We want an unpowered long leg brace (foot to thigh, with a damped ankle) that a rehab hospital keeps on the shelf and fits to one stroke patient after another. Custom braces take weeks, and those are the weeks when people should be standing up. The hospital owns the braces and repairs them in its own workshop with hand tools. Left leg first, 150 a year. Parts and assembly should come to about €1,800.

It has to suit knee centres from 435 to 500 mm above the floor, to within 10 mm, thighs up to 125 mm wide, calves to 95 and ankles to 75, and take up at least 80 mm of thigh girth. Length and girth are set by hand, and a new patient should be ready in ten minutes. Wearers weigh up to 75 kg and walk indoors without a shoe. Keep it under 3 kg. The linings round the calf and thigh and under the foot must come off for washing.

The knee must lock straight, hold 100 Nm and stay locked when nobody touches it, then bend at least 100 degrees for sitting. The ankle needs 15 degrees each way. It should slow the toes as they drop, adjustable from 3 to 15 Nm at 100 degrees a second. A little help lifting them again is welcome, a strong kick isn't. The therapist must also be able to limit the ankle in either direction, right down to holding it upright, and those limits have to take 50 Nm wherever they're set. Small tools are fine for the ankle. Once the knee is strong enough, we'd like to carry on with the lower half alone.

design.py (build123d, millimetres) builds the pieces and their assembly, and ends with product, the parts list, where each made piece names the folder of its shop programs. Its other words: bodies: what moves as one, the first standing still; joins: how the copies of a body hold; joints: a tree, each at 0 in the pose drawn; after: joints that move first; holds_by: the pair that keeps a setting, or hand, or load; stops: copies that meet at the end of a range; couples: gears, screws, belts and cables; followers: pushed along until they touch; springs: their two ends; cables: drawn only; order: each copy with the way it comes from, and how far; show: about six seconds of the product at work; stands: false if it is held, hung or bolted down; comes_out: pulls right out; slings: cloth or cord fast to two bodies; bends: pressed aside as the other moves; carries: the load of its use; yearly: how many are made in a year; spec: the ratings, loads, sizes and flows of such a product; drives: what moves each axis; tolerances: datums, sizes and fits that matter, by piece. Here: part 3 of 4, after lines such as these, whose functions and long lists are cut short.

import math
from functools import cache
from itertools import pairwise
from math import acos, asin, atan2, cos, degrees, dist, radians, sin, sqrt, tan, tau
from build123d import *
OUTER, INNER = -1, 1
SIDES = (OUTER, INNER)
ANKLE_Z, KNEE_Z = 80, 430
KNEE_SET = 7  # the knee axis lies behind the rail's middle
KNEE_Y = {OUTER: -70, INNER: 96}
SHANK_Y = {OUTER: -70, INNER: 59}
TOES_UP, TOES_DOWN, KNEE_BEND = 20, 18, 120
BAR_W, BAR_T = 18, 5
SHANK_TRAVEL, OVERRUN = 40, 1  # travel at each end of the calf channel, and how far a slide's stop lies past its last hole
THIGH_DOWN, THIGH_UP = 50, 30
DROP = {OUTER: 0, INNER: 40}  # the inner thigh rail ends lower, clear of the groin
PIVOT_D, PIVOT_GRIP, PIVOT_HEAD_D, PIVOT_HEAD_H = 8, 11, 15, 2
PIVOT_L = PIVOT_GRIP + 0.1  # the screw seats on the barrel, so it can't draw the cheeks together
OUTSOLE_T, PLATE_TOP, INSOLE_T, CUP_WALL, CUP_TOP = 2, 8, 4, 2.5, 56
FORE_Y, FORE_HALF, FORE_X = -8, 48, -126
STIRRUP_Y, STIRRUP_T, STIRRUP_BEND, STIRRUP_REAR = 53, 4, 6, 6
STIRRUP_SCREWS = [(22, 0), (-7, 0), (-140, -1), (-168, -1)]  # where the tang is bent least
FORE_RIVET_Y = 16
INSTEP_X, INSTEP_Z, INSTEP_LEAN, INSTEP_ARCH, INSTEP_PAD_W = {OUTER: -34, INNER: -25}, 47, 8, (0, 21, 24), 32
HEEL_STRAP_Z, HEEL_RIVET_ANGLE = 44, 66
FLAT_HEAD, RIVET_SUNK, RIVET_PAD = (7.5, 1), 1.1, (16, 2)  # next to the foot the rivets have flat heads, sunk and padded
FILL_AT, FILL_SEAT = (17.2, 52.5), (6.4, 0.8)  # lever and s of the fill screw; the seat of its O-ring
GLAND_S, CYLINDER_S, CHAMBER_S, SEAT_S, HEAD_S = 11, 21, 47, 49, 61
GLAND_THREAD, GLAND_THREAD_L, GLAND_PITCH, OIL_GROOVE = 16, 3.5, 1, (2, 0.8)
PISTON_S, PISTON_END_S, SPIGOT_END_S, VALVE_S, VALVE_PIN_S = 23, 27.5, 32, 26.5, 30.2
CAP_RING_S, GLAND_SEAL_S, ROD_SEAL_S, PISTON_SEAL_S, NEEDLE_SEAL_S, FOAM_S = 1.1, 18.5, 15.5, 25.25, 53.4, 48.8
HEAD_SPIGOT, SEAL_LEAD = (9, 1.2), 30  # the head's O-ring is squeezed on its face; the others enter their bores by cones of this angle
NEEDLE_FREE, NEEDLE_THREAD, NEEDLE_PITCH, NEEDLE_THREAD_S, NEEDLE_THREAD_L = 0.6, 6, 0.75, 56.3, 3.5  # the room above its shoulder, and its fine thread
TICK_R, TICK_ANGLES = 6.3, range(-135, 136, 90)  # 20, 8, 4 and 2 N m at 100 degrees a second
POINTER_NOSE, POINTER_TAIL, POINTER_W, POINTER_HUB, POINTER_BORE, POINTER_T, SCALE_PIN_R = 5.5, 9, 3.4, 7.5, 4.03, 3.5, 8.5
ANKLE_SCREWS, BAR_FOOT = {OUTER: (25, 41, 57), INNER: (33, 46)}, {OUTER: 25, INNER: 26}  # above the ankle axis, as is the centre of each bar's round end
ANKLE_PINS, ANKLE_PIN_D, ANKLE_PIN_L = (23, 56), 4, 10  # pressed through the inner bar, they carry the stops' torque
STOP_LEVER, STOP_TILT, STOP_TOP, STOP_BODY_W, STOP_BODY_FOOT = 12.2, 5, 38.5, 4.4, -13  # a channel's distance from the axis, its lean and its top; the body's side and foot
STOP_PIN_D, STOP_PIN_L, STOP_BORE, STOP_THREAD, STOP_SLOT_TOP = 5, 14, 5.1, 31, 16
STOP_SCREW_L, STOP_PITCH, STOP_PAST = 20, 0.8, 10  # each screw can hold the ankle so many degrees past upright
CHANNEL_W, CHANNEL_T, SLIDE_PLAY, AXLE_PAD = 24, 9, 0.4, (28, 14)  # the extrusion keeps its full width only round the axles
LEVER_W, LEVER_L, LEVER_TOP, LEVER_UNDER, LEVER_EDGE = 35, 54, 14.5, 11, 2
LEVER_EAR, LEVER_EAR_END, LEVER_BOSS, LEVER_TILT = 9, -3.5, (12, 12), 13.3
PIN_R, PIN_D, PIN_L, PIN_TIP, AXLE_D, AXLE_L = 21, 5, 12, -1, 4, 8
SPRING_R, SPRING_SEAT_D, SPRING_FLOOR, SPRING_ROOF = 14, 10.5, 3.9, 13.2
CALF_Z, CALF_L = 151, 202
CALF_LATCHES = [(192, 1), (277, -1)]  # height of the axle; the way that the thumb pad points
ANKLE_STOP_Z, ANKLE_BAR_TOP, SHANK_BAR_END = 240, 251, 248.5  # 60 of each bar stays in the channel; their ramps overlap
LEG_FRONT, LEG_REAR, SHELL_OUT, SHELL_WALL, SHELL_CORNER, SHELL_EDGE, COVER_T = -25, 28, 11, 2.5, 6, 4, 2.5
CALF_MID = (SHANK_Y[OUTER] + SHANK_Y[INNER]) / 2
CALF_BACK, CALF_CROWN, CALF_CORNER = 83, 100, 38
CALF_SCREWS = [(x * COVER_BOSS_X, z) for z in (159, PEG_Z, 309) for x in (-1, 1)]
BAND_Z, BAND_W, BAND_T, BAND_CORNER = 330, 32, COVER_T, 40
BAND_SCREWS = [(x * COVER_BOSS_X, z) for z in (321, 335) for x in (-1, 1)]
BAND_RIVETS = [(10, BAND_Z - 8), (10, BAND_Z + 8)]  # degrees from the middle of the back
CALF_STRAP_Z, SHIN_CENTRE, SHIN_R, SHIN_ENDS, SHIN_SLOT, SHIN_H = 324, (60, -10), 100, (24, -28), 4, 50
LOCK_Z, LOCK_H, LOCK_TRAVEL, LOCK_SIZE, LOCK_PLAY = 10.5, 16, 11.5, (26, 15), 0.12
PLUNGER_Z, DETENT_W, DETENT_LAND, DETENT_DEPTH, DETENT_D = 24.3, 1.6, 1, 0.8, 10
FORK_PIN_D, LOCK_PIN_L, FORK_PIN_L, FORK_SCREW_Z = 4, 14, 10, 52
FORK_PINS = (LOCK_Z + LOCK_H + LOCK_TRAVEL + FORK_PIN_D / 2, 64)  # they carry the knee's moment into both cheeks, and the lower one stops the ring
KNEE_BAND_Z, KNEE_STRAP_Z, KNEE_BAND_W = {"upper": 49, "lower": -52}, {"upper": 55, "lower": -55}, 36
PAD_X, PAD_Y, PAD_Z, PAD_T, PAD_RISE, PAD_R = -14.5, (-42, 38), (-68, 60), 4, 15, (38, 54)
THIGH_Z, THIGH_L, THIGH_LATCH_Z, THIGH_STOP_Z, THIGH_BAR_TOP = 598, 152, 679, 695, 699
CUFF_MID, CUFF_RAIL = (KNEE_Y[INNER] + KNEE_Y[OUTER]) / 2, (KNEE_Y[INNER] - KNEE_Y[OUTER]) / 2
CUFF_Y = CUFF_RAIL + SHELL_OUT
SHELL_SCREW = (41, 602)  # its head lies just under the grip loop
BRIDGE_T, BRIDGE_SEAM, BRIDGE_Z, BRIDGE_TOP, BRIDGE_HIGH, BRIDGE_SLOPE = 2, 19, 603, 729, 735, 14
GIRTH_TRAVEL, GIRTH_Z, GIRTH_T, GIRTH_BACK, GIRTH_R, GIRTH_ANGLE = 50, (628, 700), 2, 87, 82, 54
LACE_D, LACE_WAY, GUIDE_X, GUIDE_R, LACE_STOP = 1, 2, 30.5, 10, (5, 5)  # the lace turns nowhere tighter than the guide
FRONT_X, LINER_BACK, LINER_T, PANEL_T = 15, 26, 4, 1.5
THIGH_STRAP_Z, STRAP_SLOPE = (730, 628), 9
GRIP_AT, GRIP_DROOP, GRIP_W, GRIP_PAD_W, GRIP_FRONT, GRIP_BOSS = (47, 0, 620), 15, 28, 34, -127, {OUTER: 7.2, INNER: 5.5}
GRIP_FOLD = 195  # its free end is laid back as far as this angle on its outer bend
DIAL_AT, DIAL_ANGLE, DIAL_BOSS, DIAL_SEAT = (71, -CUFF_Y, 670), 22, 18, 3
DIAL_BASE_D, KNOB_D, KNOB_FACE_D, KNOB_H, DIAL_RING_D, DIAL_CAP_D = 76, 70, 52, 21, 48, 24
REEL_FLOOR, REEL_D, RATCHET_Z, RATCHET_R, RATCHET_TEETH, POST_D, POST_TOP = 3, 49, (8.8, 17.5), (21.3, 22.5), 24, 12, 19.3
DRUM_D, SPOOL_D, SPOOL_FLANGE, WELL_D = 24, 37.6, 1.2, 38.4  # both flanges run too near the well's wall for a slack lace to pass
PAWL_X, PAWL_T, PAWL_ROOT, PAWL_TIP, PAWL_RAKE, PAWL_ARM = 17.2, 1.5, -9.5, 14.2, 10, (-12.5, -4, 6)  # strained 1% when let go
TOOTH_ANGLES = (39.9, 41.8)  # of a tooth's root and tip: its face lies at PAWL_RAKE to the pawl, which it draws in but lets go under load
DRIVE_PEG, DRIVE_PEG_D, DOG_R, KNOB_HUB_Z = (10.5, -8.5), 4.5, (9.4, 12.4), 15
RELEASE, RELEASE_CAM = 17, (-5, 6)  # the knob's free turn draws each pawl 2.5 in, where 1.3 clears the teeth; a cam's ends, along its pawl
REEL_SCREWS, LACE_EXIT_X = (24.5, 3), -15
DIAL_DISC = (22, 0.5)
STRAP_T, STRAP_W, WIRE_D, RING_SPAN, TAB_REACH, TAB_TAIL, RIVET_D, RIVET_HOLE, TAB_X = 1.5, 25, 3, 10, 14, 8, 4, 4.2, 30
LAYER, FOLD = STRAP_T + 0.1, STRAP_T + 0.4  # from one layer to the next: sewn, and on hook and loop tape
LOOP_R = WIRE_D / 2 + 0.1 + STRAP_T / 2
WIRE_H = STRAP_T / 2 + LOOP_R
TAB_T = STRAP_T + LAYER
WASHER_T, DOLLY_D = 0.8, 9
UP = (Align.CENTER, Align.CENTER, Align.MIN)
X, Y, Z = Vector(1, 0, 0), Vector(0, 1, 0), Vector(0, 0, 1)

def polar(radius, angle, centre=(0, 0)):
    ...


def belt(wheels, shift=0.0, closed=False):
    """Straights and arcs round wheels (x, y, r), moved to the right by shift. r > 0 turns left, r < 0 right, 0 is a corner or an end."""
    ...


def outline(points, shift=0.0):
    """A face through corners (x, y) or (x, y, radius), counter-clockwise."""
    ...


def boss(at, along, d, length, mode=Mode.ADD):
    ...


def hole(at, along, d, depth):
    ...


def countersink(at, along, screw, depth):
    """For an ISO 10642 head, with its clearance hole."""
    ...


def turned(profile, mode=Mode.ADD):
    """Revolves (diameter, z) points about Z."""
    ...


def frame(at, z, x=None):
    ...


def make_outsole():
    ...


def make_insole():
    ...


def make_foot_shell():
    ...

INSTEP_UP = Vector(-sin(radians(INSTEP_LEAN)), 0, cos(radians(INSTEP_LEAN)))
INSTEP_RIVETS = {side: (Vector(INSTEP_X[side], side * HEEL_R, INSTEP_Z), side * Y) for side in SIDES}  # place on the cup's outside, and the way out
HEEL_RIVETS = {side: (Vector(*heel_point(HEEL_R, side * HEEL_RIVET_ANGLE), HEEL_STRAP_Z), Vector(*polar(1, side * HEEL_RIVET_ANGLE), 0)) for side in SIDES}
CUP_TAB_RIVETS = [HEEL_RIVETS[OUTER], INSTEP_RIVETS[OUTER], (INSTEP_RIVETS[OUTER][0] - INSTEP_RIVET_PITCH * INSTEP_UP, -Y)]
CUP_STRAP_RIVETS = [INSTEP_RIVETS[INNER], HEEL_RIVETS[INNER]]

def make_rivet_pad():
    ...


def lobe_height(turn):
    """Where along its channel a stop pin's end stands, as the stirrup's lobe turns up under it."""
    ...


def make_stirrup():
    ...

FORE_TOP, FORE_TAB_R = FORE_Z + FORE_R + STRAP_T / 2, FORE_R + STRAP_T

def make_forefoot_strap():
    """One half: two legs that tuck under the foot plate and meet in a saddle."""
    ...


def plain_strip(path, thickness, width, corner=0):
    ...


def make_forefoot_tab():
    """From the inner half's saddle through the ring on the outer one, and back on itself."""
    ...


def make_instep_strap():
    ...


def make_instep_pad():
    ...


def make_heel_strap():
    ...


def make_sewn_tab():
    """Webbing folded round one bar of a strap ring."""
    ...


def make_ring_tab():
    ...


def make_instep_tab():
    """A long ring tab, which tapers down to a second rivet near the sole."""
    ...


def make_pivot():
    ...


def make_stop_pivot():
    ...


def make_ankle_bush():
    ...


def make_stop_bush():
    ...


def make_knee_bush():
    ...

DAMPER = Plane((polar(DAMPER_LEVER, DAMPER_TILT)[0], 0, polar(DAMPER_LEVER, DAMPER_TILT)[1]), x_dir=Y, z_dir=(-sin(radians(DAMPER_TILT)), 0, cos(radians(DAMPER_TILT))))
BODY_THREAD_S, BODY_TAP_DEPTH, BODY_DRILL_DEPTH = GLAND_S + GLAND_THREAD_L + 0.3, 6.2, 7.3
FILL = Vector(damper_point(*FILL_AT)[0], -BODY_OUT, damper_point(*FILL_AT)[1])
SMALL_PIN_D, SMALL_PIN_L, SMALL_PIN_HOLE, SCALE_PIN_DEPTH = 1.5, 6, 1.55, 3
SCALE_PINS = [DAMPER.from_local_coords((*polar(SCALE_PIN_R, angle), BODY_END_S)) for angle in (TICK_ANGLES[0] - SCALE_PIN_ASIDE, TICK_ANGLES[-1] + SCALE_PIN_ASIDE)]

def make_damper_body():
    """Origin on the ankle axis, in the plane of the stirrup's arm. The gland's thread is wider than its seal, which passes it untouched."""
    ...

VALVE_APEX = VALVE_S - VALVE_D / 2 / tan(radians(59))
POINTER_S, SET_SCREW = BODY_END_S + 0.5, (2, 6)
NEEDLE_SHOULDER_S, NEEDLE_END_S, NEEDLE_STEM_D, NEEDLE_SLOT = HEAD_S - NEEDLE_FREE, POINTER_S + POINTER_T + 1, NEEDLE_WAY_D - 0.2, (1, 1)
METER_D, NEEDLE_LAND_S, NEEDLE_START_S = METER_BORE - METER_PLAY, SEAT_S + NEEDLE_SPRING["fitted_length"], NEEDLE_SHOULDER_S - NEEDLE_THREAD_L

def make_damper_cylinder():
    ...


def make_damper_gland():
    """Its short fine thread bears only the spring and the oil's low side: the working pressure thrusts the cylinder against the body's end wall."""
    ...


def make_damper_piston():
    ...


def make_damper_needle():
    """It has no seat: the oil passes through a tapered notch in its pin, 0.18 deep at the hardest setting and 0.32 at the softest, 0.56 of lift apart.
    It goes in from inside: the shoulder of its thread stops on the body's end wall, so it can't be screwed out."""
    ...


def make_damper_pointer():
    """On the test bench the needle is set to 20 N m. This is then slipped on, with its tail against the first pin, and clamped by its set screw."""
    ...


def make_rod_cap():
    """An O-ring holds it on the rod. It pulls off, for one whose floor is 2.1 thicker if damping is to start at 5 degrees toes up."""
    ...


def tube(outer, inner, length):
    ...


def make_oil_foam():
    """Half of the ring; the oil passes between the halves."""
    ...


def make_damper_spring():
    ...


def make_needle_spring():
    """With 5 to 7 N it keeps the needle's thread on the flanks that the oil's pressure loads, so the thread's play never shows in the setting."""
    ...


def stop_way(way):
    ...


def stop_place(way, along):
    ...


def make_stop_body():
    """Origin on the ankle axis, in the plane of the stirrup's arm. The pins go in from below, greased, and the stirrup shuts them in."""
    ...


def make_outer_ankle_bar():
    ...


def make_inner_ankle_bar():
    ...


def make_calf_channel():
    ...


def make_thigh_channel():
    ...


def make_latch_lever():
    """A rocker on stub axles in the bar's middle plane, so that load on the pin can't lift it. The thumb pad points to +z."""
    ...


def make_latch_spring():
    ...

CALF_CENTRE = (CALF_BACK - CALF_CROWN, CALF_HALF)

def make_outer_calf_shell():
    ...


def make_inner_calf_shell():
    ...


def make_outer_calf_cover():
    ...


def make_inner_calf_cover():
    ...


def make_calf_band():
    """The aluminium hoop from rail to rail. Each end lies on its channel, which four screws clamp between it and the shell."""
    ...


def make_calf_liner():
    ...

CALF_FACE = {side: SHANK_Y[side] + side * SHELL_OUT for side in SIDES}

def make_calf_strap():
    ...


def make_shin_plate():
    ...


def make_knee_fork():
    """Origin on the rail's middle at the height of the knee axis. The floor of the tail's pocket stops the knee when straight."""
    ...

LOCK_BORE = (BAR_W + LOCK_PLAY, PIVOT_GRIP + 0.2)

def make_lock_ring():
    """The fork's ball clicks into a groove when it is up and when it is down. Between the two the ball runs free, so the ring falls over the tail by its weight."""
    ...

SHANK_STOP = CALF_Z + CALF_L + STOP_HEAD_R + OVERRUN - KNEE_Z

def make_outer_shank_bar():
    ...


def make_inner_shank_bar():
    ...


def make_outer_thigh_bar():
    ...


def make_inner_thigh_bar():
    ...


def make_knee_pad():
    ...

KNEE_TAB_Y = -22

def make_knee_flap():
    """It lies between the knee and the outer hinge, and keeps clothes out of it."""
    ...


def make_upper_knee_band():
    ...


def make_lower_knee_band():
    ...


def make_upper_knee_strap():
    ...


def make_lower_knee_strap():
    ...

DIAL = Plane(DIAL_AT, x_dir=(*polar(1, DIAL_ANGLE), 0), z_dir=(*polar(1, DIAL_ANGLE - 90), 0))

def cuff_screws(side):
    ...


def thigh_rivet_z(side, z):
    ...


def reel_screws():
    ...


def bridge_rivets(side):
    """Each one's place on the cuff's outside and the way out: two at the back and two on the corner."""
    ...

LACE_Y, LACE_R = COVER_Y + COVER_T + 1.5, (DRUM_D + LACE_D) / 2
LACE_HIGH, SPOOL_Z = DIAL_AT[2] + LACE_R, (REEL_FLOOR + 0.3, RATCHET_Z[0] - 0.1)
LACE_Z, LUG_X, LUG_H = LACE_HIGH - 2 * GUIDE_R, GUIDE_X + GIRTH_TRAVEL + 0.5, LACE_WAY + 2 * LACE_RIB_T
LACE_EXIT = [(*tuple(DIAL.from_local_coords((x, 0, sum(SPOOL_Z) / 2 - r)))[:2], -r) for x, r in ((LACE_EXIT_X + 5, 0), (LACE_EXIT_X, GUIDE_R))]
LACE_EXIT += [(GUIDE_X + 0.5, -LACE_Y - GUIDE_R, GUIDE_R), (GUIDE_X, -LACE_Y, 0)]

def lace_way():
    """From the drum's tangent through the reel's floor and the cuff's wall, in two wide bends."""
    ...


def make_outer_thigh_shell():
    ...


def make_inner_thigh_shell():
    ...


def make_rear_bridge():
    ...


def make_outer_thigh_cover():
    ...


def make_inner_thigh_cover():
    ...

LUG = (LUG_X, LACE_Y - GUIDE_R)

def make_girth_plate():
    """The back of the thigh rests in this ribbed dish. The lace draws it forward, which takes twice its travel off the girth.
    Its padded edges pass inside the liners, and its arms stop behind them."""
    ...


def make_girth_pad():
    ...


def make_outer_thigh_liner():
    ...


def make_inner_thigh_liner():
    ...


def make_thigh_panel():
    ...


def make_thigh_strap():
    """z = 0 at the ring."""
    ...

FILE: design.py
GRIP_Y = {side: side * (CUFF_Y + GRIP_BOSS[side] + STRAP_T / 2) for side in SIDES}
GRIP_WHEELS = [(GRIP_FRONT + 78, GRIP_Y[INNER] - 78, 78), (GRIP_FRONT + 54, GRIP_Y[OUTER] + 54, 54)]
GRIP_PATH = [(*polar(GRIP_WHEELS[1][2] + FOLD + 0.2, GRIP_FOLD, GRIP_WHEELS[1]), 0), *((x, y, -r - FOLD) for x, y, r in GRIP_WHEELS[::-1]),
             (-TAB_REACH - RING_SPAN, GRIP_Y[INNER] + LOOP_R, -LOOP_R), *GRIP_WHEELS, (10, GRIP_Y[OUTER], 0)]
GRIP_PAD_IN = (STRAP_T + LINER_T) / 2
GRIP_PAD_PATH = [(*polar(GRIP_WHEELS[0][2] - GRIP_PAD_IN + 0.2, 112, GRIP_WHEELS[0]), 0), *((x, y, r - GRIP_PAD_IN) for x, y, r in GRIP_WHEELS),
                 (*polar(GRIP_WHEELS[1][2] - GRIP_PAD_IN + 0.2, 262, GRIP_WHEELS[1]), 0)]


def make_grip_loop():
    """The therapist swings the leg by it. Its inner end passes through a ring and closes like the straps, so the cuff opens at the front. Origin between the two rivets."""
    with BuildPart() as loop:
        add(plain_strip(GRIP_PATH, STRAP_T, GRIP_W, 10))
        hole((0, 0, 0), -Y, RIVET_HOLE, 120)
    return loop.part


def make_grip_pad():
    return plain_strip(GRIP_PAD_PATH, LINER_T, GRIP_PAD_W, 4)


# ---------------------------------------------------------------- dial
PAWL_Z, PAWL_HUB_TOP = (SPOOL_Z[1], RATCHET_Z[1] - 0.3), KNOB_HUB_Z - 0.3
KNOB_UNDER, KNOB_BORE = KNOB_H - 3, POST_D + 0.5
QUARTERS = [Rot(0, 0, 90 * k) for k in range(4)]
DIAL_TURN = degrees(2 * GIRTH_TRAVEL / LACE_R)


def make_reel_housing():
    pitch = 360 / RATCHET_TEETH
    with BuildPart() as housing:
        turned([(0, 0), (DIAL_BASE_D, 0), (DIAL_BASE_D, REEL_FLOOR - 1), (DIAL_BASE_D - 2, REEL_FLOOR), (REEL_D, REEL_FLOOR), (REEL_D, RATCHET_Z[1]),
                (WELL_D, RATCHET_Z[1]), (WELL_D, REEL_FLOOR), (POST_D, REEL_FLOOR), (POST_D, POST_TOP), (0, POST_TOP)])
        for x, y in reel_screws():
            boss((x, y, 0), Z, 8, 9)
            hole((x, y, 0), Z, 4, 7)
        boss((LACE_EXIT_X - 6.5, LACE_R, 0), Z, 8, 9)
        teeth = outline([polar(r, angle + pitch * k) for k in range(RATCHET_TEETH) for r, angle in zip(RATCHET_R[::-1], TOOTH_ANGLES)])
        extrude(Pos(0, 0, RATCHET_Z[0] - 0.4) * (teeth - Face(Wire.make_circle(POST_D))), amount=KNOB_H, dir=Z, mode=Mode.SUBTRACT)
        hole((0, 0, POST_TOP), -Z, 5, 10)
        extrude(DIAL.location.inverse() * lace_way(), amount=LACE_WAY, dir=Y, mode=Mode.SUBTRACT)
    return housing.part


def make_spool():
    low, high = SPOOL_Z
    with BuildPart() as spool:
        turned([(KNOB_BORE, low), (SPOOL_D, low), (SPOOL_D, low + SPOOL_FLANGE), (DRUM_D, low + SPOOL_FLANGE), (DRUM_D, high - SPOOL_FLANGE),
                (SPOOL_D, high - SPOOL_FLANGE), (SPOOL_D, high), (KNOB_BORE, high)])
        for turn in QUARTERS:
            boss((turn * Pos(*DRIVE_PEG, high)).position, Z, DRIVE_PEG_D, PAWL_HUB_TOP - 0.5 - high)
        hole((DRUM_D / 2 + 1, 0, (low + high) / 2), -X, 1.6, 4)  # the lace goes in here and is knotted in the pocket
        hole((DRUM_D / 2 - 3, 0, low), Z, 3.5, high - low - SPOOL_FLANGE)
    return spool.part


def make_pawl_ring():
    """Four arms, each with a springy pawl and a hole for one of the spool's pegs."""
    inner, (back, front, root) = PAWL_X - PAWL_T, PAWL_ARM
    tip = [(PAWL_X, PAWL_TIP), (inner, PAWL_TIP - PAWL_T * tan(radians(PAWL_RAKE)))]
    with BuildPart() as ring:
        boss((0, 0, PAWL_Z[0]), Z, 18, PAWL_Z[1] - PAWL_Z[0])
        for turn in QUARTERS:
            arm = outline([(root, front), (root, back), (PAWL_X, back, 3), *tip, (inner, PAWL_ROOT - 0.5, 0.45), (inner - 1, PAWL_ROOT - 0.5, 0.45), (inner - 1, front)])
            extrude(turn * Pos(0, 0, PAWL_Z[0]) * arm, amount=PAWL_Z[1] - PAWL_Z[0])
            hole((turn * Pos(*DRIVE_PEG)).position, Z, DRIVE_PEG_D + 0.3, 20)
        hole((0, 0, PAWL_HUB_TOP), Z, 2 * (inner - 0.3), KNOB_H)
        hole((0, 0, 0), Z, KNOB_BORE, 20)
    return ring.part


def dog_outline():
    """It bears on one of the pawl ring's arms, and meets the next after the knob's free turn."""
    front, back = PAWL_ARM[1] + 0.05, PAWL_ARM[2] - 0.05
    between = outline([(0, front), (20, front), (20, 20), (0, 20)]) & Rot(0, 0, -RELEASE) * outline([(0, -20), (20, -20), (20, back), (0, back)])
    return between & (Face(Wire.make_circle(DOG_R[1])) - Face(Wire.make_circle(DOG_R[0])))


def cam_outline():
    """It stands between a pawl and the teeth."""
    start, end = RELEASE_CAM
    return outline([(PAWL_X + 0.4, start), (REEL_D, start), (REEL_D, end), (PAWL_X + 0.4, end, 0.5)]) & Face(Wire.make_circle(RATCHET_R[0] - 0.5))


def make_dial_knob():
    """Clockwise it winds the lace in. Turned back, its cams first press the pawls out of the teeth, over the teeth's whole height."""
    skirt = REEL_FLOOR + 0.5
    with BuildPart() as knob:
        revolve(Plane.XZ * outline([(KNOB_D / 2 - 2, skirt), (KNOB_D / 2, skirt), (KNOB_D / 2 - 2, 11, 20), (KNOB_FACE_D / 2, KNOB_H, 2),
                                    (DIAL_RING_D / 2 + 0.2, KNOB_H), (DIAL_RING_D / 2 + 0.2, KNOB_H - 1),
                                    (DIAL_CAP_D / 2 + 0.3, KNOB_H - 1), (DIAL_CAP_D / 2 + 0.3, POST_TOP - 0.3), (KNOB_BORE / 2, POST_TOP - 0.3),
                                    (KNOB_BORE / 2, KNOB_HUB_Z), (DOG_R[1] + 0.4, KNOB_HUB_Z),
                                    (DOG_R[1] + 0.4, KNOB_UNDER), (KNOB_FACE_D / 2 - 0.6, KNOB_UNDER), (KNOB_D / 2 - 4, 10.5)]), Axis.Z)
        for turn in QUARTERS:
            extrude(turn * Pos(0, 0, KNOB_HUB_Z) * dog_outline(), amount=4.5, dir=-Z)
            extrude(turn * Pos(0, 0, KNOB_UNDER) * cam_outline(), amount=KNOB_UNDER - PAWL_Z[0] - 0.5, dir=-Z)
    return knob.part


def make_dial_ring():
    with BuildPart() as ring:
        revolve(Plane.XZ * outline([(DIAL_CAP_D / 2 + 0.3, 0), (DIAL_RING_D / 2, 0), (DIAL_RING_D / 2, 1.8, 1), (DIAL_CAP_D / 2 + 0.3, 2.2, 0.8)]), Axis.Z)
    return ring.part


def make_dial_cap():
    with BuildPart() as cap:
        turned([(0, 0), (DIAL_CAP_D, 0), (DIAL_CAP_D, 2.2), (DIAL_CAP_D - 2, 3), (0, 3)])
        countersink((0, 0, 3), -Z, 4, 3)
    return cap.part


def make_dial_disc():
    """Stuck on the cap, over its screw."""
    with BuildPart() as disc:
        Cylinder(DIAL_DISC[0] / 2, DIAL_DISC[1], align=UP)
    return disc.part


# ---------------------------------------------------------------- standard parts
def screw(d, length, head, socket):
    """head: (diameter, z) points from the shank up."""
    top = head[-1][1]
    with BuildPart() as piece:
        turned([(0, -length), (0.76 * d, -length), (d, 0.12 * d - length), *head, (0, top)])
        with BuildSketch(Plane.XY.offset(top)):
            RegularPolygon(socket / 2, 6, major_radius=False)
        extrude(amount=-0.4 * d, mode=Mode.SUBTRACT)
    return piece.part


@cache
def button_screw(d, length):
    return screw(d, length, [(d, 0), (1.9 * d, 0), (1.9 * d, 0.08 * d), (1.7 * d, 0.24 * d), (1.3 * d, 0.43 * d), (0.8 * d, 0.55 * d)], 0.6 * d)


@cache
def sunk_screw(d, length):
    return screw(d, length, [(d, -0.62 * d), (2.24 * d, 0)], 0.62 * d)


@cache
def cap_screw(d, length):
    return screw(d, length, [(d, 0), (1.7 * d, 0), (1.7 * d, 0.9 * d), (1.54 * d, d)], 0.8 * d)


@cache
def set_screw(d, length):
    return screw(d, length, [(d, 0)], 0.45 * d)


@cache
def dowel(d, length):
    with BuildPart() as pin:
        Cylinder(d / 2, length, align=UP)
        chamfer(pin.edges().filter_by(GeomType.CIRCLE), d / 10)
    return pin.part


def rivet_head(z, way):
    return [(1.75 * RIVET_D, z), (1.5 * RIVET_D, z + way * 1.1), (0.9 * RIVET_D, z + way * 2), (0, z + way * 2.4)]


@cache
def rivet(grip):
    with BuildPart() as piece:
        turned([*rivet_head(-grip, -1)[::-1], (RIVET_D, -grip), (RIVET_D, 0), *rivet_head(0, 1)])
    return piece.part


@cache
def flat_rivet(grip):
    """As set: its flat head inside, and its tail closed to a dome outside."""
    d, h = FLAT_HEAD
    with BuildPart() as piece:
        turned([(0, -grip - h), (d, -grip - h), (d, -grip), (RIVET_D, -grip), (RIVET_D, 0), *rivet_head(0, 1)])
    return piece.part


@cache
def insert(d, length):
    with BuildPart() as piece:
        turned([(d, -length), (d + 1, -length), (d + 1, 0), (d, 0)])
    return piece.part


@cache
def ball(d):
    with BuildPart() as piece:
        Sphere(d / 2)
    return piece.part


@cache
def o_ring(bore, cord):
    with BuildPart() as piece:
        Torus((bore + cord) / 2, cord / 2)
    return piece.part


def make_lock_nut():
    with BuildPart() as nut:
        with BuildSketch():
            RegularPolygon(4, 6, major_radius=False)
            Circle(2.5, mode=Mode.SUBTRACT)
        extrude(amount=2.5)
    return nut.part


def make_strap_ring():
    """A welded rectangular ring for 25 mm webbing, turned as on its tab. Origin at its centre."""
    with BuildPart() as ring:
        with BuildSketch(Plane.XZ):
            RectangleRounded(RING_SPAN + WIRE_D, STRAP_W + 4 + 2 * WIRE_D, WIRE_D + 1)
            RectangleRounded(RING_SPAN - WIRE_D, STRAP_W + 4, 1, mode=Mode.SUBTRACT)
        extrude(amount=WIRE_D / 2, both=True)
        fillet([e for f in ring.faces().filter_by(Axis.Y) for e in f.edges()], WIRE_D / 2 - 0.05)
    return ring.part


BALL_PLUNGER_D = 4  # thread, M
BALL_PLUNGER_L = 9  # body length, without the nose
BALL_PLUNGER_NOSE = 2.5  # ball diameter
BALL_PLUNGER_S = 0.8  # stroke; the nose stands out as far
BALL_PLUNGER_SLOT = 0.6  # screwdriver slot's width; 0 with a hexagon socket
BALL_PLUNGER_HEX = 0  # hexagon socket across flats; 0 with a slot
BALL_PLUNGER_DEEP = 0.7  # depth of the slot or socket

def make_ball_plunger_body():
    r = BALL_PLUNGER_NOSE / 2
    lip = 0.12 * r
    mouth = math.sqrt(r * r - max(0, r - BALL_PLUNGER_S - lip) ** 2) + 0.02
    with BuildPart() as body:
        with Locations((0, 0, -BALL_PLUNGER_L / 2)):
            Cylinder(BALL_PLUNGER_D / 2, BALL_PLUNGER_L)
        chamfer(body.edges().filter_by(GeomType.CIRCLE), 0.08 * BALL_PLUNGER_D)
        with Locations((0, 0, -lip / 2)):
            Cylinder(mouth, lip, mode=Mode.SUBTRACT)  # rolled in, keeps the ball
        with Locations((0, 0, -lip - 0.3 * BALL_PLUNGER_L)):
            Cylinder(r + 0.05, 0.6 * BALL_PLUNGER_L, mode=Mode.SUBTRACT)  # room for the spring
        if BALL_PLUNGER_SLOT:
            with Locations((0, 0, BALL_PLUNGER_DEEP / 2 - BALL_PLUNGER_L)):
                Box(2 * BALL_PLUNGER_D, BALL_PLUNGER_SLOT, BALL_PLUNGER_DEEP, mode=Mode.SUBTRACT)
        else:
            with BuildSketch(Plane.XY.offset(-BALL_PLUNGER_L)):
                RegularPolygon(BALL_PLUNGER_HEX / 2, 6, major_radius=False)
            extrude(amount=BALL_PLUNGER_DEEP, mode=Mode.SUBTRACT)
    return body.part


def make_ball_plunger_ball():
    with BuildPart() as ball:
        with Locations((0, 0, BALL_PLUNGER_S - BALL_PLUNGER_NOSE / 2)):
            Sphere(BALL_PLUNGER_NOSE / 2)
    return ball.part


# ---------------------------------------------------------------- where things stand
def rail(side, y, z):
    """For pieces whose -y face looks away from the leg."""
    return Pos(0, y[side], z) * Rot(0, 0, 180 * (side == INNER))


def on_wall(at, toward, outward):
    """For a tab: x toward its ring, y off the wall."""
    return frame(at, Vector(toward).cross(Vector(outward)), toward)


ANKLE = {side: Pos(0, side * STIRRUP_Y, ANKLE_Z) for side in SIDES}
KNEE = {side: Pos(0, KNEE_Y[side], KNEE_Z) for side in SIDES}
CARTRIDGE = ANKLE[OUTER] * DAMPER.location
POINTER = CARTRIDGE * Pos(0, 0, POINTER_S) * Rot(0, 0, 180 + TICK_ANGLES[1])
CUFF = Pos(0, CUFF_MID, 0)
REEL = CUFF * DIAL.location
LATCHES = [(name, side, y[side], z, way) for side in SIDES for name, y, z, way in
           (("lower", SHANK_Y, *CALF_LATCHES[0]), ("upper", SHANK_Y, *CALF_LATCHES[1]), ("thigh", KNEE_Y, THIGH_LATCH_Z - DROP[side], 1))]
LEVERS = [frame((0, y, z), way * Z, -side * way * X) for _, side, y, z, way in LATCHES]
INSTEP = Pos(INSTEP_X[OUTER], 0, INSTEP_Z) * Rot(0, -INSTEP_LEAN, 0) * Plane.YZ.location
GRIP = CUFF * Pos(GRIP_AT) * Rot(0, -GRIP_DROOP, 0)
INSTEP_TAB = on_wall(INSTEP_RIVETS[OUTER][0], INSTEP_UP, -Y)
TABS = [on_wall((FORE_X, FORE_Y - FORE_RIVET_Y, FORE_TOP), Y, Z), on_wall(HEEL_RIVETS[OUTER][0], (*polar(1, 90 - HEEL_RIVET_ANGLE), 0), HEEL_RIVETS[OUTER][1]),
        on_wall((TAB_X, CALF_FACE[OUTER], CALF_STRAP_Z), -X, -Y), *(CUFF * on_wall((TAB_X, -CUFF_Y, z), -X, -Y) for z in THIGH_STRAP_Z)]
KNEE_TABS = [on_wall((PAD_X - STRAP_T, KNEE_TAB_Y, KNEE_Z + z), Y, -X) for z in KNEE_STRAP_Z.values()]
FOOT_TAB_RIVETS = [TABS[0] * frame((0, 0, 0), Y), *(frame(*rivet) for rivet in CUP_TAB_RIVETS)]
STRAP_ENDS = [*(frame(*rivet) for rivet in CUP_STRAP_RIVETS), frame((TAB_X, CALF_FACE[INNER], CALF_STRAP_Z), Y),
              *(CUFF * frame((TAB_X, CUFF_Y, thigh_rivet_z(INNER, z)), Y) for z in THIGH_STRAP_Z)]
RIVET_PADS = [place * frame((0, 0, -wall), -Z) for place, wall in zip(FOOT_TAB_RIVETS[:3] + STRAP_ENDS[:2], (STRAP_T, *[CUP_WALL] * 4))]
GRIP_ENDS = [CUFF * frame((GRIP_AT[0], side * (CUFF_Y + GRIP_BOSS[side]), GRIP_AT[2]), side * Y) for side in SIDES]
GRIP_TAB = GRIP * on_wall((0, CUFF_Y + GRIP_BOSS[INNER], 0), -X, Y)
BRIDGE_JOINS = [CUFF * frame(at + BRIDGE_T * outward, outward) for side in SIDES for at, outward in bridge_rivets(side)]
COVER_SCREWS = [frame((x, y[side] - side * (CHANNEL_T / 2 + COVER_T), z), -side * Y) for side in SIDES
                for y, places in ((SHANK_Y, CALF_SCREWS + BAND_SCREWS), (KNEE_Y, cuff_screws(side))) for x, z in places]
SHELL_FIXING = CUFF * frame((SHELL_SCREW[0], -CUFF_Y, SHELL_SCREW[1]), -Y)
PIVOTS = [frame((x, y + side * PIVOT_GRIP / 2, z), side * Y) for side in SIDES for x, y, z in ((0, side * STIRRUP_Y, ANKLE_Z), (KNEE_SET, KNEE_Y[side], KNEE_Z))]
STOP_SWING = {-1: TOES_UP, 1: TOES_DOWN}  # how far the lobe under each pin turns up
STOP_TIP = {way: lobe_height(STOP_SWING[way]) + STOP_PIN_L for way in SIDES}
GRIPS = {"Tab rivet": SHELL_WALL + TAB_T + 0.1, "Strap rivet": SHELL_WALL + STRAP_T + WASHER_T + 0.1, "Band rivet": SHELL_WALL + BAND_T + 0.1,
         "Bridge rivet": SHELL_WALL + BRIDGE_T - 0.1,
         "Outer grip rivet": SHELL_WALL + GRIP_BOSS[OUTER] + STRAP_T + WASHER_T, "Inner grip rivet": SHELL_WALL + GRIP_BOSS[INNER] + TAB_T}

FLAT_GRIPS = {"Foot tab rivet": CUP_WALL - RIVET_SUNK + TAB_T, "Foot strap rivet": CUP_WALL - RIVET_SUNK + STRAP_T + WASHER_T}
PLUNGER_X = BAR_W / 2 - 0.1
LOCK_BALL_X = LOCK_BORE[0] / 2 + (BALL_PLUNGER_NOSE - sqrt(BALL_PLUNGER_NOSE**2 - DETENT_W**2)) / 2  # its tip, seated in a groove of the ring


def stop_frame(way, along):
    return ANKLE[INNER] * frame(stop_place(way, along), stop_way(way), Y)


if __name__ == "__main__":
    pivot, lever, latch_spring, ring_tab, sewn_tab, strap_ring = make_pivot(), make_latch_lever(), make_latch_spring(), make_ring_tab(), make_sewn_tab(), make_strap_ring()
    fore_strap, thigh_strap, fork, lock_ring, plunger, lock_nut = make_forefoot_strap(), make_thigh_strap(), make_knee_fork(), make_lock_ring(), make_ball_plunger_body(), make_lock_nut()
    calf_channel, thigh_channel, knee_bush, washer = make_calf_channel(), make_thigh_channel(), make_knee_bush(), tube(9, 4.3, WASHER_T)
    here, dial, plunger_ball, oil_foam, rivet_pad = Location(), REEL, make_ball_plunger_ball(), make_oil_foam(), make_rivet_pad()
    assembly = Compound(children=[
        here * make_foot_shell(),  # Foot shell-1
        here * make_outsole(),  # Outsole-1
        Pos(0, 0, PLATE_TOP) * make_insole(),  # Insole-1
        here * make_stirrup(),  # Stirrup-1
        *[Pos(x, y, PLATE_TOP) * sunk_screw(3, 6) for x, y in STIRRUP_SCREWS],  # Stirrup screw
        ANKLE[OUTER] * frame((0, STIRRUP_T / 2, 0), -Y) * make_ankle_bush(),  # Ankle bush-1
        ANKLE[INNER] * frame((0, -STIRRUP_T / 2, 0), Y) * make_stop_bush(),  # Stop bush-1
        *[frame((FORE_X, FORE_Y, 0), side * X, side * Y) * fore_strap for side in SIDES],  # Forefoot strap
        frame((FORE_X, FORE_Y, 0), X, Y) * make_forefoot_tab(),  # Forefoot tab-1
        INSTEP * make_instep_strap(),  # Instep strap-1
        INSTEP * make_instep_pad(),  # Instep pad-1
        Pos(0, 0, HEEL_STRAP_Z) * make_heel_strap(),  # Heel strap-1
        ANKLE[OUTER] * make_damper_body(),  # Damper body-1
        CARTRIDGE * make_damper_cylinder(),  # Damper cylinder-1
        CARTRIDGE * make_damper_gland(),  # Damper gland-1
        CARTRIDGE * make_damper_piston(),  # Damper piston-1
        CARTRIDGE * make_damper_needle(),  # Damper needle-1
        CARTRIDGE * Pos(0, 0, SEAT_S) * make_needle_spring(),  # Needle spring-1
        POINTER * make_damper_pointer(),  # Damper pointer-1
        POINTER * frame((-NEEDLE_STEM_D / 2 - SET_SCREW[1], 0, POINTER_T / 2), -X) * set_screw(*SET_SCREW),  # Pointer screw-1
        *[ANKLE[OUTER] * frame(at - SCALE_PIN_DEPTH * DAMPER.z_dir, DAMPER.z_dir) * dowel(SMALL_PIN_D, SMALL_PIN_L) for at in SCALE_PINS],  # Scale pin
        ANKLE[OUTER] * frame(FILL, -Y) * button_screw(4, 5),  # Fill screw-1
        ANKLE[OUTER] * frame(FILL + FILL_SEAT[1] / 2 * Y, -Y) * o_ring(4, 1),  # Fill seal-1
        CARTRIDGE * make_rod_cap(),  # Rod cap-1
        CARTRIDGE * Pos(0, 0, CAP_RING_S) * o_ring(5, 1),  # Cap ring-1
        CARTRIDGE * Pos(0, 0, PISTON_END_S) * make_damper_spring(),  # Damper spring-1
        *[CARTRIDGE * Pos(0, 0, FOAM_S) * Rot(0, 0, turn) * oil_foam for turn in (0, 180)],  # Oil foam
        CARTRIDGE * Pos(0, 0, VALVE_APEX + 1.5 / sin(radians(59))) * ball(3),  # Valve ball-1
        CARTRIDGE * frame((-3, 0, VALVE_PIN_S), X) * dowel(SMALL_PIN_D, SMALL_PIN_L),  # Valve pin-1
        CARTRIDGE * Pos(0, 0, GLAND_SEAL_S) * o_ring(10.5, 1.5),  # Body seal-1
        CARTRIDGE * Pos(0, 0, HEAD_S - HEAD_SPIGOT[1] / 2) * o_ring(9, 1.5),  # Head seal-1
        CARTRIDGE * Pos(0, 0, PISTON_SEAL_S) * o_ring(7.5, 1.5),  # Piston seal-1
        CARTRIDGE * Pos(0, 0, ROD_SEAL_S) * o_ring(5, 1.5),  # Rod seal-1
        CARTRIDGE * Pos(0, 0, NEEDLE_SEAL_S) * o_ring(2.5, 1),  # Needle seal-1
        ANKLE[INNER] * make_stop_body(),  # Stop body-1
        *[stop_frame(way, lobe_height(0)) * dowel(STOP_PIN_D, STOP_PIN_L) for way in SIDES],  # Stop pin
        *[stop_frame(way, STOP_TIP[way] + STOP_SCREW_L) * cap_screw(5, STOP_SCREW_L) for way in SIDES],  # Stop screw
        *[stop_frame(way, STOP_TOP) * lock_nut for way in SIDES],  # Lock nut
        PIVOTS[0] * pivot,  # Damper pivot-1
        PIVOTS[2] * make_stop_pivot(),  # Stop pivot-1
        *[place * pivot for place in PIVOTS[1::2]],  # Pivot
        *[place * Pos(0, 0, -PIVOT_L) * Rot(180, 0, 0) * button_screw(5, 8) for place in PIVOTS],  # Pivot screw
        rail(OUTER, SHANK_Y, ANKLE_Z) * make_outer_ankle_bar(),  # Outer ankle bar-1
        rail(INNER, SHANK_Y, ANKLE_Z) * make_inner_ankle_bar(),  # Inner ankle bar-1
        *[frame((0, SHANK_Y[side] + side * BAR_T / 2, ANKLE_Z + z), side * Y) * sunk_screw(4, 10) for side in SIDES for z in ANKLE_SCREWS[side]],  # Bar screw
        *[frame((0, SHANK_Y[INNER] + BAR_T / 2, ANKLE_Z + z), -Y) * dowel(ANKLE_PIN_D, ANKLE_PIN_L) for z in ANKLE_PINS],  # Bar pin
        *[frame((0, y[side] - side * BAR_T / 2, z), -side * Y) * button_screw(3, 4) for side in SIDES
          for y, z in ((SHANK_Y, ANKLE_STOP_Z), (SHANK_Y, KNEE_Z + SHANK_STOP), (KNEE_Y, THIGH_STOP_Z - DROP[side]))],  # Slide stop
        *[rail(side, SHANK_Y, CALF_Z) * calf_channel for side in SIDES],  # Calf channel
        *[rail(side, KNEE_Y, THIGH_Z - DROP[side]) * thigh_channel for side in SIDES],  # Thigh channel
        *[place * lever for place in LEVERS],  # Latch lever
        *[place * frame((0, -PIN_TIP, -PIN_R), -Y) * dowel(PIN_D, PIN_L) for place in LEVERS],  # Latch pin
        *[place * frame((0, -SPRING_FLOOR, SPRING_R), -Y) * latch_spring for place in LEVERS],  # Latch spring
        *[place * frame((way * LEVER_W / 2, 0, 0), -way * X) * dowel(AXLE_D, AXLE_L) for place in LEVERS for way in SIDES],  # Latch axle
        Pos(0, SHANK_Y[OUTER], 0) * make_outer_calf_shell(),  # Outer calf shell-1
        Pos(0, SHANK_Y[INNER], 0) * make_inner_calf_shell(),  # Inner calf shell-1
        Pos(0, SHANK_Y[OUTER], 0) * make_outer_calf_cover(),  # Outer calf cover-1
        Pos(0, SHANK_Y[INNER], 0) * make_inner_calf_cover(),  # Inner calf cover-1
        *[place * sunk_screw(3, 8) for place in COVER_SCREWS],  # Cover screw
        *[place * Pos(0, 0, -COVER_T) * insert(3, 6) for place in COVER_SCREWS],  # Cover insert
        Pos(0, CALF_MID, BAND_Z) * make_calf_band(),  # Calf band-1
        *[frame((*polar(CALF_CROWN, side * angle, (CALF_CENTRE[0], CALF_MID)), z), (*polar(1, side * angle), 0)) * rivet(GRIPS["Band rivet"]) for side in SIDES for angle, z in BAND_RIVETS],  # Band rivet
        *[place * rivet(GRIPS["Bridge rivet"]) for place in BRIDGE_JOINS],  # Bridge rivet
        Pos(0, CALF_MID, 0) * make_calf_liner(),  # Calf liner-1
        Pos(0, 0, CALF_STRAP_Z) * make_calf_strap(),  # Calf strap-1
        Pos(0, 0, CALF_STRAP_Z) * make_shin_plate(),  # Shin plate-1
        KNEE[OUTER] * make_outer_shank_bar(),  # Outer shank bar-1
        KNEE[INNER] * make_inner_shank_bar(),  # Inner shank bar-1
        *[KNEE[side] * frame((KNEE_SET, -side * BAR_T / 2, 0), side * Y) * knee_bush for side in SIDES],  # Knee bush
        *[KNEE[side] * fork for side in SIDES],  # Knee fork
        *[KNEE[side] * Pos(0, 0, LOCK_Z) * lock_ring for side in SIDES],  # Lock ring
        *[KNEE[side] * frame((PLUNGER_X, 0, PLUNGER_Z), X) * plunger for side in SIDES],  # Plunger body
        *[KNEE[side] * frame((LOCK_BALL_X - BALL_PLUNGER_S, 0, PLUNGER_Z), X) * plunger_ball for side in SIDES],  # Plunger ball
        *[KNEE[side] * frame((0, -PIVOT_GRIP / 2, FORK_SCREW_Z), -Y) * sunk_screw(5, 10) for side in SIDES],  # Fork screw
        *[KNEE[side] * frame((0, -LOCK_PIN_L / 2, FORK_PINS[0]), Y) * dowel(FORK_PIN_D, LOCK_PIN_L) for side in SIDES],  # Lock stop pin
        *[KNEE[side] * frame((0, -FORK_PIN_L / 2, FORK_PINS[1]), Y) * dowel(FORK_PIN_D, FORK_PIN_L) for side in SIDES],  # Fork pin
        KNEE[OUTER] * make_outer_thigh_bar(),  # Outer thigh bar-1
        KNEE[INNER] * make_inner_thigh_bar(),  # Inner thigh bar-1
        frame((PAD_X, sum(PAD_Y) / 2, KNEE_Z + sum(PAD_Z) / 2), -X, Z) * make_knee_pad(),  # Knee pad-1
        Pos(0, 0, KNEE_Z) * make_knee_flap(),  # Knee flap-1
        Pos(0, 0, KNEE_Z + KNEE_BAND_Z["upper"]) * make_upper_knee_band(),  # Upper knee band-1
        Pos(0, 0, KNEE_Z + KNEE_BAND_Z["lower"]) * make_lower_knee_band(),  # Lower knee band-1
        Pos(0, 0, KNEE_Z + KNEE_STRAP_Z["upper"]) * make_upper_knee_strap(),  # Upper knee strap-1
        Pos(0, 0, KNEE_Z + KNEE_STRAP_Z["lower"]) * make_lower_knee_strap(),  # Lower knee strap-1
        Pos(0, KNEE_Y[OUTER], 0) * make_outer_thigh_shell(),  # Outer thigh shell-1
        Pos(0, KNEE_Y[INNER], 0) * make_inner_thigh_shell(),  # Inner thigh shell-1
        Pos(0, KNEE_Y[OUTER], 0) * make_outer_thigh_cover(),  # Outer thigh cover-1
        Pos(0, KNEE_Y[INNER], 0) * make_inner_thigh_cover(),  # Inner thigh cover-1
        SHELL_FIXING * button_screw(3, 8),  # Shell screw-1
        SHELL_FIXING * Pos(0, 0, -SHELL_WALL) * insert(3, 6),  # Shell insert-1
        CUFF * make_rear_bridge(),  # Rear bridge-1
        CUFF * make_girth_plate(),  # Girth plate-1
        CUFF * Pos(0, 0, sum(GIRTH_Z) / 2) * make_girth_pad(),  # Girth pad-1
        CUFF * frame((GUIDE_X - LACE_STOP[1], LACE_Y, LACE_Z), -X) * tube(LACE_STOP[0], LACE_D, LACE_STOP[1]),  # Lace stop-1
        CUFF * make_outer_thigh_liner(),  # Outer thigh liner-1
        CUFF * make_inner_thigh_liner(),  # Inner thigh liner-1
        CUFF * make_thigh_panel(),  # Thigh panel-1
        *[CUFF * Pos(0, 0, z) * thigh_strap for z in THIGH_STRAP_Z],  # Thigh strap
        GRIP * make_grip_loop(),  # Grip loop-1
        GRIP * make_grip_pad(),  # Grip pad-1
        dial * make_reel_housing(),  # Reel housing-1
        dial * make_spool(),  # Spool-1
        dial * make_pawl_ring(),  # Pawl ring-1
        dial * make_dial_knob(),  # Dial knob-1
        dial * Pos(0, 0, KNOB_H - 1) * make_dial_ring(),  # Dial ring-1
        dial * Pos(0, 0, POST_TOP) * make_dial_cap(),  # Dial cap-1
        dial * Pos(0, 0, POST_TOP + 3) * make_dial_disc(),  # Dial disc-1
        dial * Pos(0, 0, POST_TOP + 3) * sunk_screw(4, 10),  # Dial screw-1
        dial * Pos(0, 0, POST_TOP) * insert(4, 8),  # Dial insert-1
        *[dial * frame((x, y, 0), -Z) * insert(3, 6) for x, y in reel_screws()],  # Reel insert
        *[dial * frame((x, y, -DIAL_SEAT), -Z) * button_screw(3, 8) for x, y in reel_screws()],  # Reel screw
        *[place * ring_tab for place in (*TABS, GRIP_TAB)],  # Ring tab
        *[place * sewn_tab for place in KNEE_TABS],  # Sewn tab
        INSTEP_TAB * make_instep_tab(),  # Instep tab-1
        *[place * Pos(TAB_REACH + RING_SPAN / 2, WIRE_H, 0) * strap_ring for place in (*TABS, *KNEE_TABS, INSTEP_TAB, GRIP_TAB)],  # Strap ring
        *[place * Pos(0, 0, TAB_T) * flat_rivet(FLAT_GRIPS["Foot tab rivet"]) for place in FOOT_TAB_RIVETS],  # Foot tab rivet
        *[place * frame((0, TAB_T, 0), Y) * rivet(GRIPS["Tab rivet"]) for place in TABS[2:]],  # Tab rivet
        *[place * Pos(0, 0, STRAP_T) * washer for place in STRAP_ENDS + GRIP_ENDS[:1]],  # Washer
        *[place * Pos(0, 0, STRAP_T + WASHER_T) * flat_rivet(FLAT_GRIPS["Foot strap rivet"]) for place in STRAP_ENDS[:2]],  # Foot strap rivet
        *[place * Pos(0, 0, STRAP_T + WASHER_T) * rivet(GRIPS["Strap rivet"]) for place in STRAP_ENDS[2:]],  # Strap rivet
        *[place * rivet_pad for place in RIVET_PADS],  # Rivet pad
        GRIP_ENDS[0] * Pos(0, 0, STRAP_T + WASHER_T) * rivet(GRIPS["Outer grip rivet"]),  # Outer grip rivet-1
        GRIP_ENDS[1] * Pos(0, 0, TAB_T) * rivet(GRIPS["Inner grip rivet"]),  # Inner grip rivet-1
    ])


# ---------------------------------------------------------------- the product
def copies(name, *numbers):
    return [f"{name}-{k}" for k in numbers]


def each(name, count, first=1):
    return copies(name, *range(first, first + count))


def made(name, material, finish, **more):
    return {name: {"folder": name.lower().replace(" ", "_"), "material": material, "finish": finish, **more}}


def thread(male, d, pitch, start, end):
    return {"male": male, "d": d, "pitch": pitch, "from": list(start), "to": list(end)}


def point(place, *local):
    return list((place * Pos(*local)).position)


def way_of(place, *local):
    return list((place * Pos(*local)).position - place.position)


def put(names, way=None, travel=40, **more):
    names = [names] if isinstance(names, str) else names
    return {"put": names, **({"from": list(way), "travel": travel} if way is not None else {}), **more}


def threaded(*names):
    return [put(name, in_place="threaded") for name in names]


BLACK, GREY, WEBBING, WHITE, BRIGHT = "#232428 plastic", "#33353a plastic", "#1f2021 fabric", "#f2f2ee plastic", "#d9dadd anodised aluminium"
NAME = {OUTER: "Outer", INNER: "Inner"}
NUMBER = {OUTER: 1, INNER: 2}
AXIS, OUT = list(DAMPER.z_dir), list(DIAL.z_dir)
CALF_COVER_SCREWS, THIGH_COVER_SCREWS = len(CALF_SCREWS + BAND_SCREWS), len(cuff_screws(OUTER))
SHANK_RANGE, THIGH_RANGE = [-OVERRUN, SHANK_TRAVEL + OVERRUN], [-THIGH_DOWN - OVERRUN, THIGH_UP + OVERRUN]
NEEDLE_RANGE = [TICK_ANGLES[k] - TICK_ANGLES[1] for k in (0, -1)]
LATCH = {(name, side): k + 1 for k, (name, side, *_) in enumerate(LATCHES)}


def latch_name(name, side):
    return f"{NAME[side].lower()} {name} latch"


def latches_open(name):
    return {latch_name(name, side): LEVER_TILT for side in SIDES}


def cover_screws(kind, side, thigh):
    first = 1 + (side == INNER) * (CALF_COVER_SCREWS + THIGH_COVER_SCREWS) + thigh * CALF_COVER_SCREWS
    return each(kind, THIGH_COVER_SCREWS if thigh else CALF_COVER_SCREWS, first)


def axles(name):
    return [f"Latch axle-{2 * LATCH[name, side] - k}" for side in SIDES for k in (0, 1)]


def both(*names):
    return [f"{NAME[side]} {name}-1" for name in names for side in SIDES]


def latch_steps(name, side):
    k = LATCH[name, side]
    return [put(f"Latch spring-{k}", side * Y), {"group": f"lever {k}", "steps": [put(f"Latch lever-{k}"), put(f"Latch pin-{k}", -side * Y, 20)]},
            put(f"@lever {k}", side * Y),
            *(put(f"Latch axle-{2 * k - (way < 0)}", way_of(LEVERS[k - 1], way, 0, 0), 15) for way in SIDES)]


def shell_steps(name, side, thigh, more=()):
    """The shell comes from outside over its levers."""
    shell, group = f"{NAME[side]} {name} shell-1", f"{NAME[side]} {name} shell"
    return [{"group": group, "steps": [put(shell), put(cover_screws("Cover insert", side, thigh), -side * Y, 15), *more]}, put("@" + group, side * Y, 80)]


def tab_steps(tab, ring, place, rivets):
    """A ring in its tab, riveted to the wall."""
    outward = way_of(place, 0, 1, 0)
    return [{"group": f"tab {ring}", "steps": [put(f"Strap ring-{ring}"), *threaded(tab)]}, put(f"@tab {ring}", outward), put(rivets, outward, 20)]


def ring_tab_steps(k):
    return tab_steps(f"Ring tab-{k}", k, TABS[k - 1], f"Foot tab rivet-{k}" if k < 3 else f"Tab rivet-{k - 2}")


def strap_steps(strap, k):
    outward = way_of(STRAP_ENDS[k - 1], 0, 0, 1)
    return [*threaded(strap), put(f"Washer-{k}", outward, 20), put(f"Foot strap rivet-{k}" if k < 3 else f"Strap rivet-{k - 2}", outward, 20)]


DOWN = list(-DAMPER.z_dir)
DAMPER_STEPS = [
    put("Damper body-1"),
    {"group": "cylinder", "steps": [put("Damper cylinder-1"), put("Oil foam-1", DAMPER.y_dir, 20), put("Oil foam-2", -DAMPER.y_dir, 20), put("Head seal-1", AXIS, 15),
                                    put("Needle spring-1", AXIS, 20),
                                    {"group": "needle", "steps": [put("Damper needle-1"), put("Needle seal-1", DOWN, 15)]}, put("@needle", AXIS, 30)]},
    put("@cylinder", DOWN, 90), put("Damper spring-1", DOWN, 80),
    {"group": "piston", "steps": [put("Damper piston-1"), put("Valve ball-1", AXIS, 15), put("Valve pin-1", Y, 15), put("Piston seal-1", AXIS, 15),
                                  {"group": "gland", "steps": [put("Damper gland-1"), put("Rod seal-1", AXIS, 15), put("Body seal-1", AXIS, 15)]},
                                  put("@gland", DOWN, 30)]},
    put("@piston", DOWN, 70), {"group": "cap", "steps": [put("Rod cap-1"), put("Cap ring-1", AXIS, 10)]}, put("@cap", DOWN, 30),
    put("Fill seal-1", -Y, 15), put("Fill screw-1", -Y, 15), put(each("Scale pin", 2), AXIS, 15), put("Damper pointer-1", AXIS, 15),
    put("Pointer screw-1", way_of(POINTER, -1, 0, 0), 10),
    put("Outer ankle bar-1", -Y), put(each("Bar screw", 3), -Y, 20)]
STOP_STEPS = [
    put("Stop body-1"), put("Inner ankle bar-1", Y), put(each("Bar pin", 2), Y, 20), put(each("Bar screw", 2, 4), Y, 20),
    *(step for k, way in enumerate(SIDES, 1) for step in (
        {"group": f"stop screw {k}", "steps": [put(f"Stop screw-{k}"), put(f"Lock nut-{k}", -stop_way(way), 25)]}, put(f"@stop screw {k}", stop_way(way), 20)))]
DIAL_STEPS = [
    {"group": "reel", "steps": [put("Reel housing-1"), put(each("Reel insert", 3), -DIAL.z_dir, 15), put("Dial insert-1", OUT, 15), put("Spool-1", OUT),
                                put("Pawl ring-1", OUT),
                                put("Dial knob-1", OUT), put("Dial ring-1", OUT), put("Dial cap-1", OUT), put("Dial screw-1", OUT, 20), put("Dial disc-1", OUT)]},
    put("@reel", OUT), put(each("Reel screw", 3), -DIAL.z_dir, 20), *ring_tab_steps(4), *ring_tab_steps(5)]


def rail_steps(side):
    """One whole side rail, from the ankle joint to the thigh shell."""
    k, name, stop = NUMBER[side], NAME[side], 3 * (side == INNER)
    knee = [put(f"Knee fork-{k}"), put(f"Lock ring-{k}", Z, 80),  # the ring is held up for the plunger, and its mouth then presses the ball in as it comes down
            put([f"Plunger body-{k}", f"Plunger ball-{k}"], X, 15, aside={f"Lock ring-{k}": [0, 0, LOCK_H + 4]}),
            put(f"{name} thigh bar-1", Z), put([f"Lock stop pin-{k}", f"Fork pin-{k}"], -Y, 20), put(f"Fork screw-{k}", -Y, 20),
            {"group": f"tongue {k}", "steps": [put(f"{name} shank bar-1"), put(f"Knee bush-{k}", side * Y, 15)]}, put(f"@tongue {k}", -Z, 40),
            put(f"Pivot-{k}", side * Y, 20), put(f"Pivot screw-{2 * k}", -side * Y, 20), put(f"Slide stop-{stop + 2}", -side * Y, 15),
            put(f"Thigh channel-{k}", Z, 120), put(f"Slide stop-{stop + 3}", -side * Y, 15), *latch_steps("thigh", side)]
    return [*(DAMPER_STEPS if side == OUTER else STOP_STEPS), put(f"Calf channel-{k}", Z, 120), put(f"Slide stop-{stop + 1}", -side * Y, 15),
            {"group": f"knee {k}", "steps": knee}, put(f"@knee {k}", Z, 120), *latch_steps("lower", side), *latch_steps("upper", side),
            *shell_steps("calf", side, False, ring_tab_steps(3) if side == OUTER else ()),
            put(f"{name} calf cover-1", Z - 2 * side * Y), put(cover_screws("Cover screw", side, False)[:len(CALF_SCREWS)], -side * Y, 20),
            *shell_steps("thigh", side, True, DIAL_STEPS if side == OUTER else [put("Lace stop-1", -Y, 15)])]


FOOT_STEPS = [put("Foot shell-1"),
              {"group": "stirrup", "steps": [put("Stirrup-1"), put("Ankle bush-1", -Y, 15), put("Stop bush-1", Y, 15)]}, put("@stirrup", -Z, 110),
              put(each("Stirrup screw", len(STIRRUP_SCREWS)), Z, 20), *tab_steps("Instep tab-1", 8, INSTEP_TAB, each("Foot tab rivet", 2, 3)), *ring_tab_steps(2),
              put("Insole-1", Z, 100), *strap_steps("Instep strap-1", 1), *strap_steps("Heel strap-1", 2), put("Instep pad-1", way_of(INSTEP, 0, -1, 0), 15),
              {"group": "outer forefoot strap", "steps": [put("Forefoot strap-1"), *ring_tab_steps(1)]}, put("Forefoot strap-2", Y), put("@outer forefoot strap", -Y),
              *threaded("Forefoot tab-1"), *(put(f"Rivet pad-{k}", way_of(place, 0, 0, 1), 10) for k, place in enumerate(RIVET_PADS, 1)), put("Outsole-1", -Z)]

def lace():
    """From the spool through the cuff's wall, forward round the outer guide, back round the girth plate's two lugs, and forward to its stop on the inner side."""
    def stand(body, at, way):
        return [body, point(CUFF, *at), list(way)]

    exit_way = [stand("cuff", (*tuple(edge @ 1)[:2], LACE_HIGH), edge % 1) for edge in belt(LACE_EXIT)]
    lugs = [stand("girth plate", (*polar(GUIDE_R, angle, (LUG_X, side * LUG[1])), LACE_Z), (*polar(1, angle + 90), 0))
            for side, angles in ((OUTER, (-90, 0)), (INNER, (0, 90))) for angle in angles]
    return [stand("spool", DIAL.from_local_coords((-2, LACE_R, sum(SPOOL_Z) / 2)), -DIAL.x_dir),  # a turn and a half stay wound on the drum
            *exit_way[:-1], stand("cuff", (GUIDE_X - GUIDE_R, -LACE_Y, LACE_Z + GUIDE_R), -Z), stand("cuff", (GUIDE_X, -LACE_Y, LACE_Z), X), *lugs,
            stand("cuff", (GUIDE_X, LACE_Y, LACE_Z), -X), stand("cuff", (GUIDE_X - 2 * LACE_STOP[1], LACE_Y, LACE_Z), -X)]


THREADS = {
    "Damper body": [thread(False, GLAND_THREAD, GLAND_PITCH, DAMPER.offset(GLAND_S).origin, DAMPER.offset(BODY_THREAD_S).origin)],
    "Damper gland": [thread(True, GLAND_THREAD, GLAND_PITCH, (0, 0, GLAND_S), (0, 0, GLAND_S + GLAND_THREAD_L))],
    "Damper cylinder": [thread(False, NEEDLE_THREAD, NEEDLE_PITCH, (0, 0, HEAD_S), (0, 0, NEEDLE_THREAD_S))],
    "Damper needle": [thread(True, NEEDLE_THREAD, NEEDLE_PITCH, (0, 0, NEEDLE_START_S - 1), (0, 0, NEEDLE_SHOULDER_S))]}

pieces = {
    **made("Foot shell", "PA12", BLACK), **made("Outsole", "rubber", "black rubber"), **made("Insole", "foam", "#55565c foam"),
    **made("Stirrup", "stainless steel 420", "#b5b1a4 stainless steel"),
    **made("Forefoot strap", "leather", "#f2f2ee leather"), **made("Forefoot tab", "fabric", "#2c2d30 fabric"),  # the leather is synthetic
    **made("Damper body", "aluminium 7075-T6", "#1b1c1f anodised aluminium", threads=THREADS["Damper body"]),
    **{k: v for name in ("Damper cylinder", "Damper needle") for k, v in made(name, "stainless steel 303", "stainless steel", threads=THREADS[name]).items()},
    **made("Damper gland", "phosphor bronze", "bronze", threads=THREADS["Damper gland"]),
    **made("Oil foam", "foam", "black foam"),  # closed-cell nitrile, which bears the oil
    **made("Stop body", "aluminium 7075-T6", BRIGHT),
    **made("Damper pivot", "stainless steel 303", "blackened steel"),
    **made("Latch lever", "aluminium 6061-T6", "#1b1c1f anodised aluminium"), **made("Calf band", "aluminium 7075-T6", BRIGHT),
    **made("Girth plate", "aluminium 6061-T6", "#1b1c1f anodised aluminium"),  # laser-melted from AlSi10Mg, which weighs the same and yields at about 200 MPa
    **made("Damper spring", "spring steel", "steel"), **made("Needle spring", "spring steel", "steel"), **made("Latch spring", "stainless steel 304", "stainless steel"),
    **made("Dial ring", "PA12", "#e8702a plastic"), **made("Dial disc", "PC", BLACK), **made("Pawl ring", "PA12", BLACK, flexible=True)}
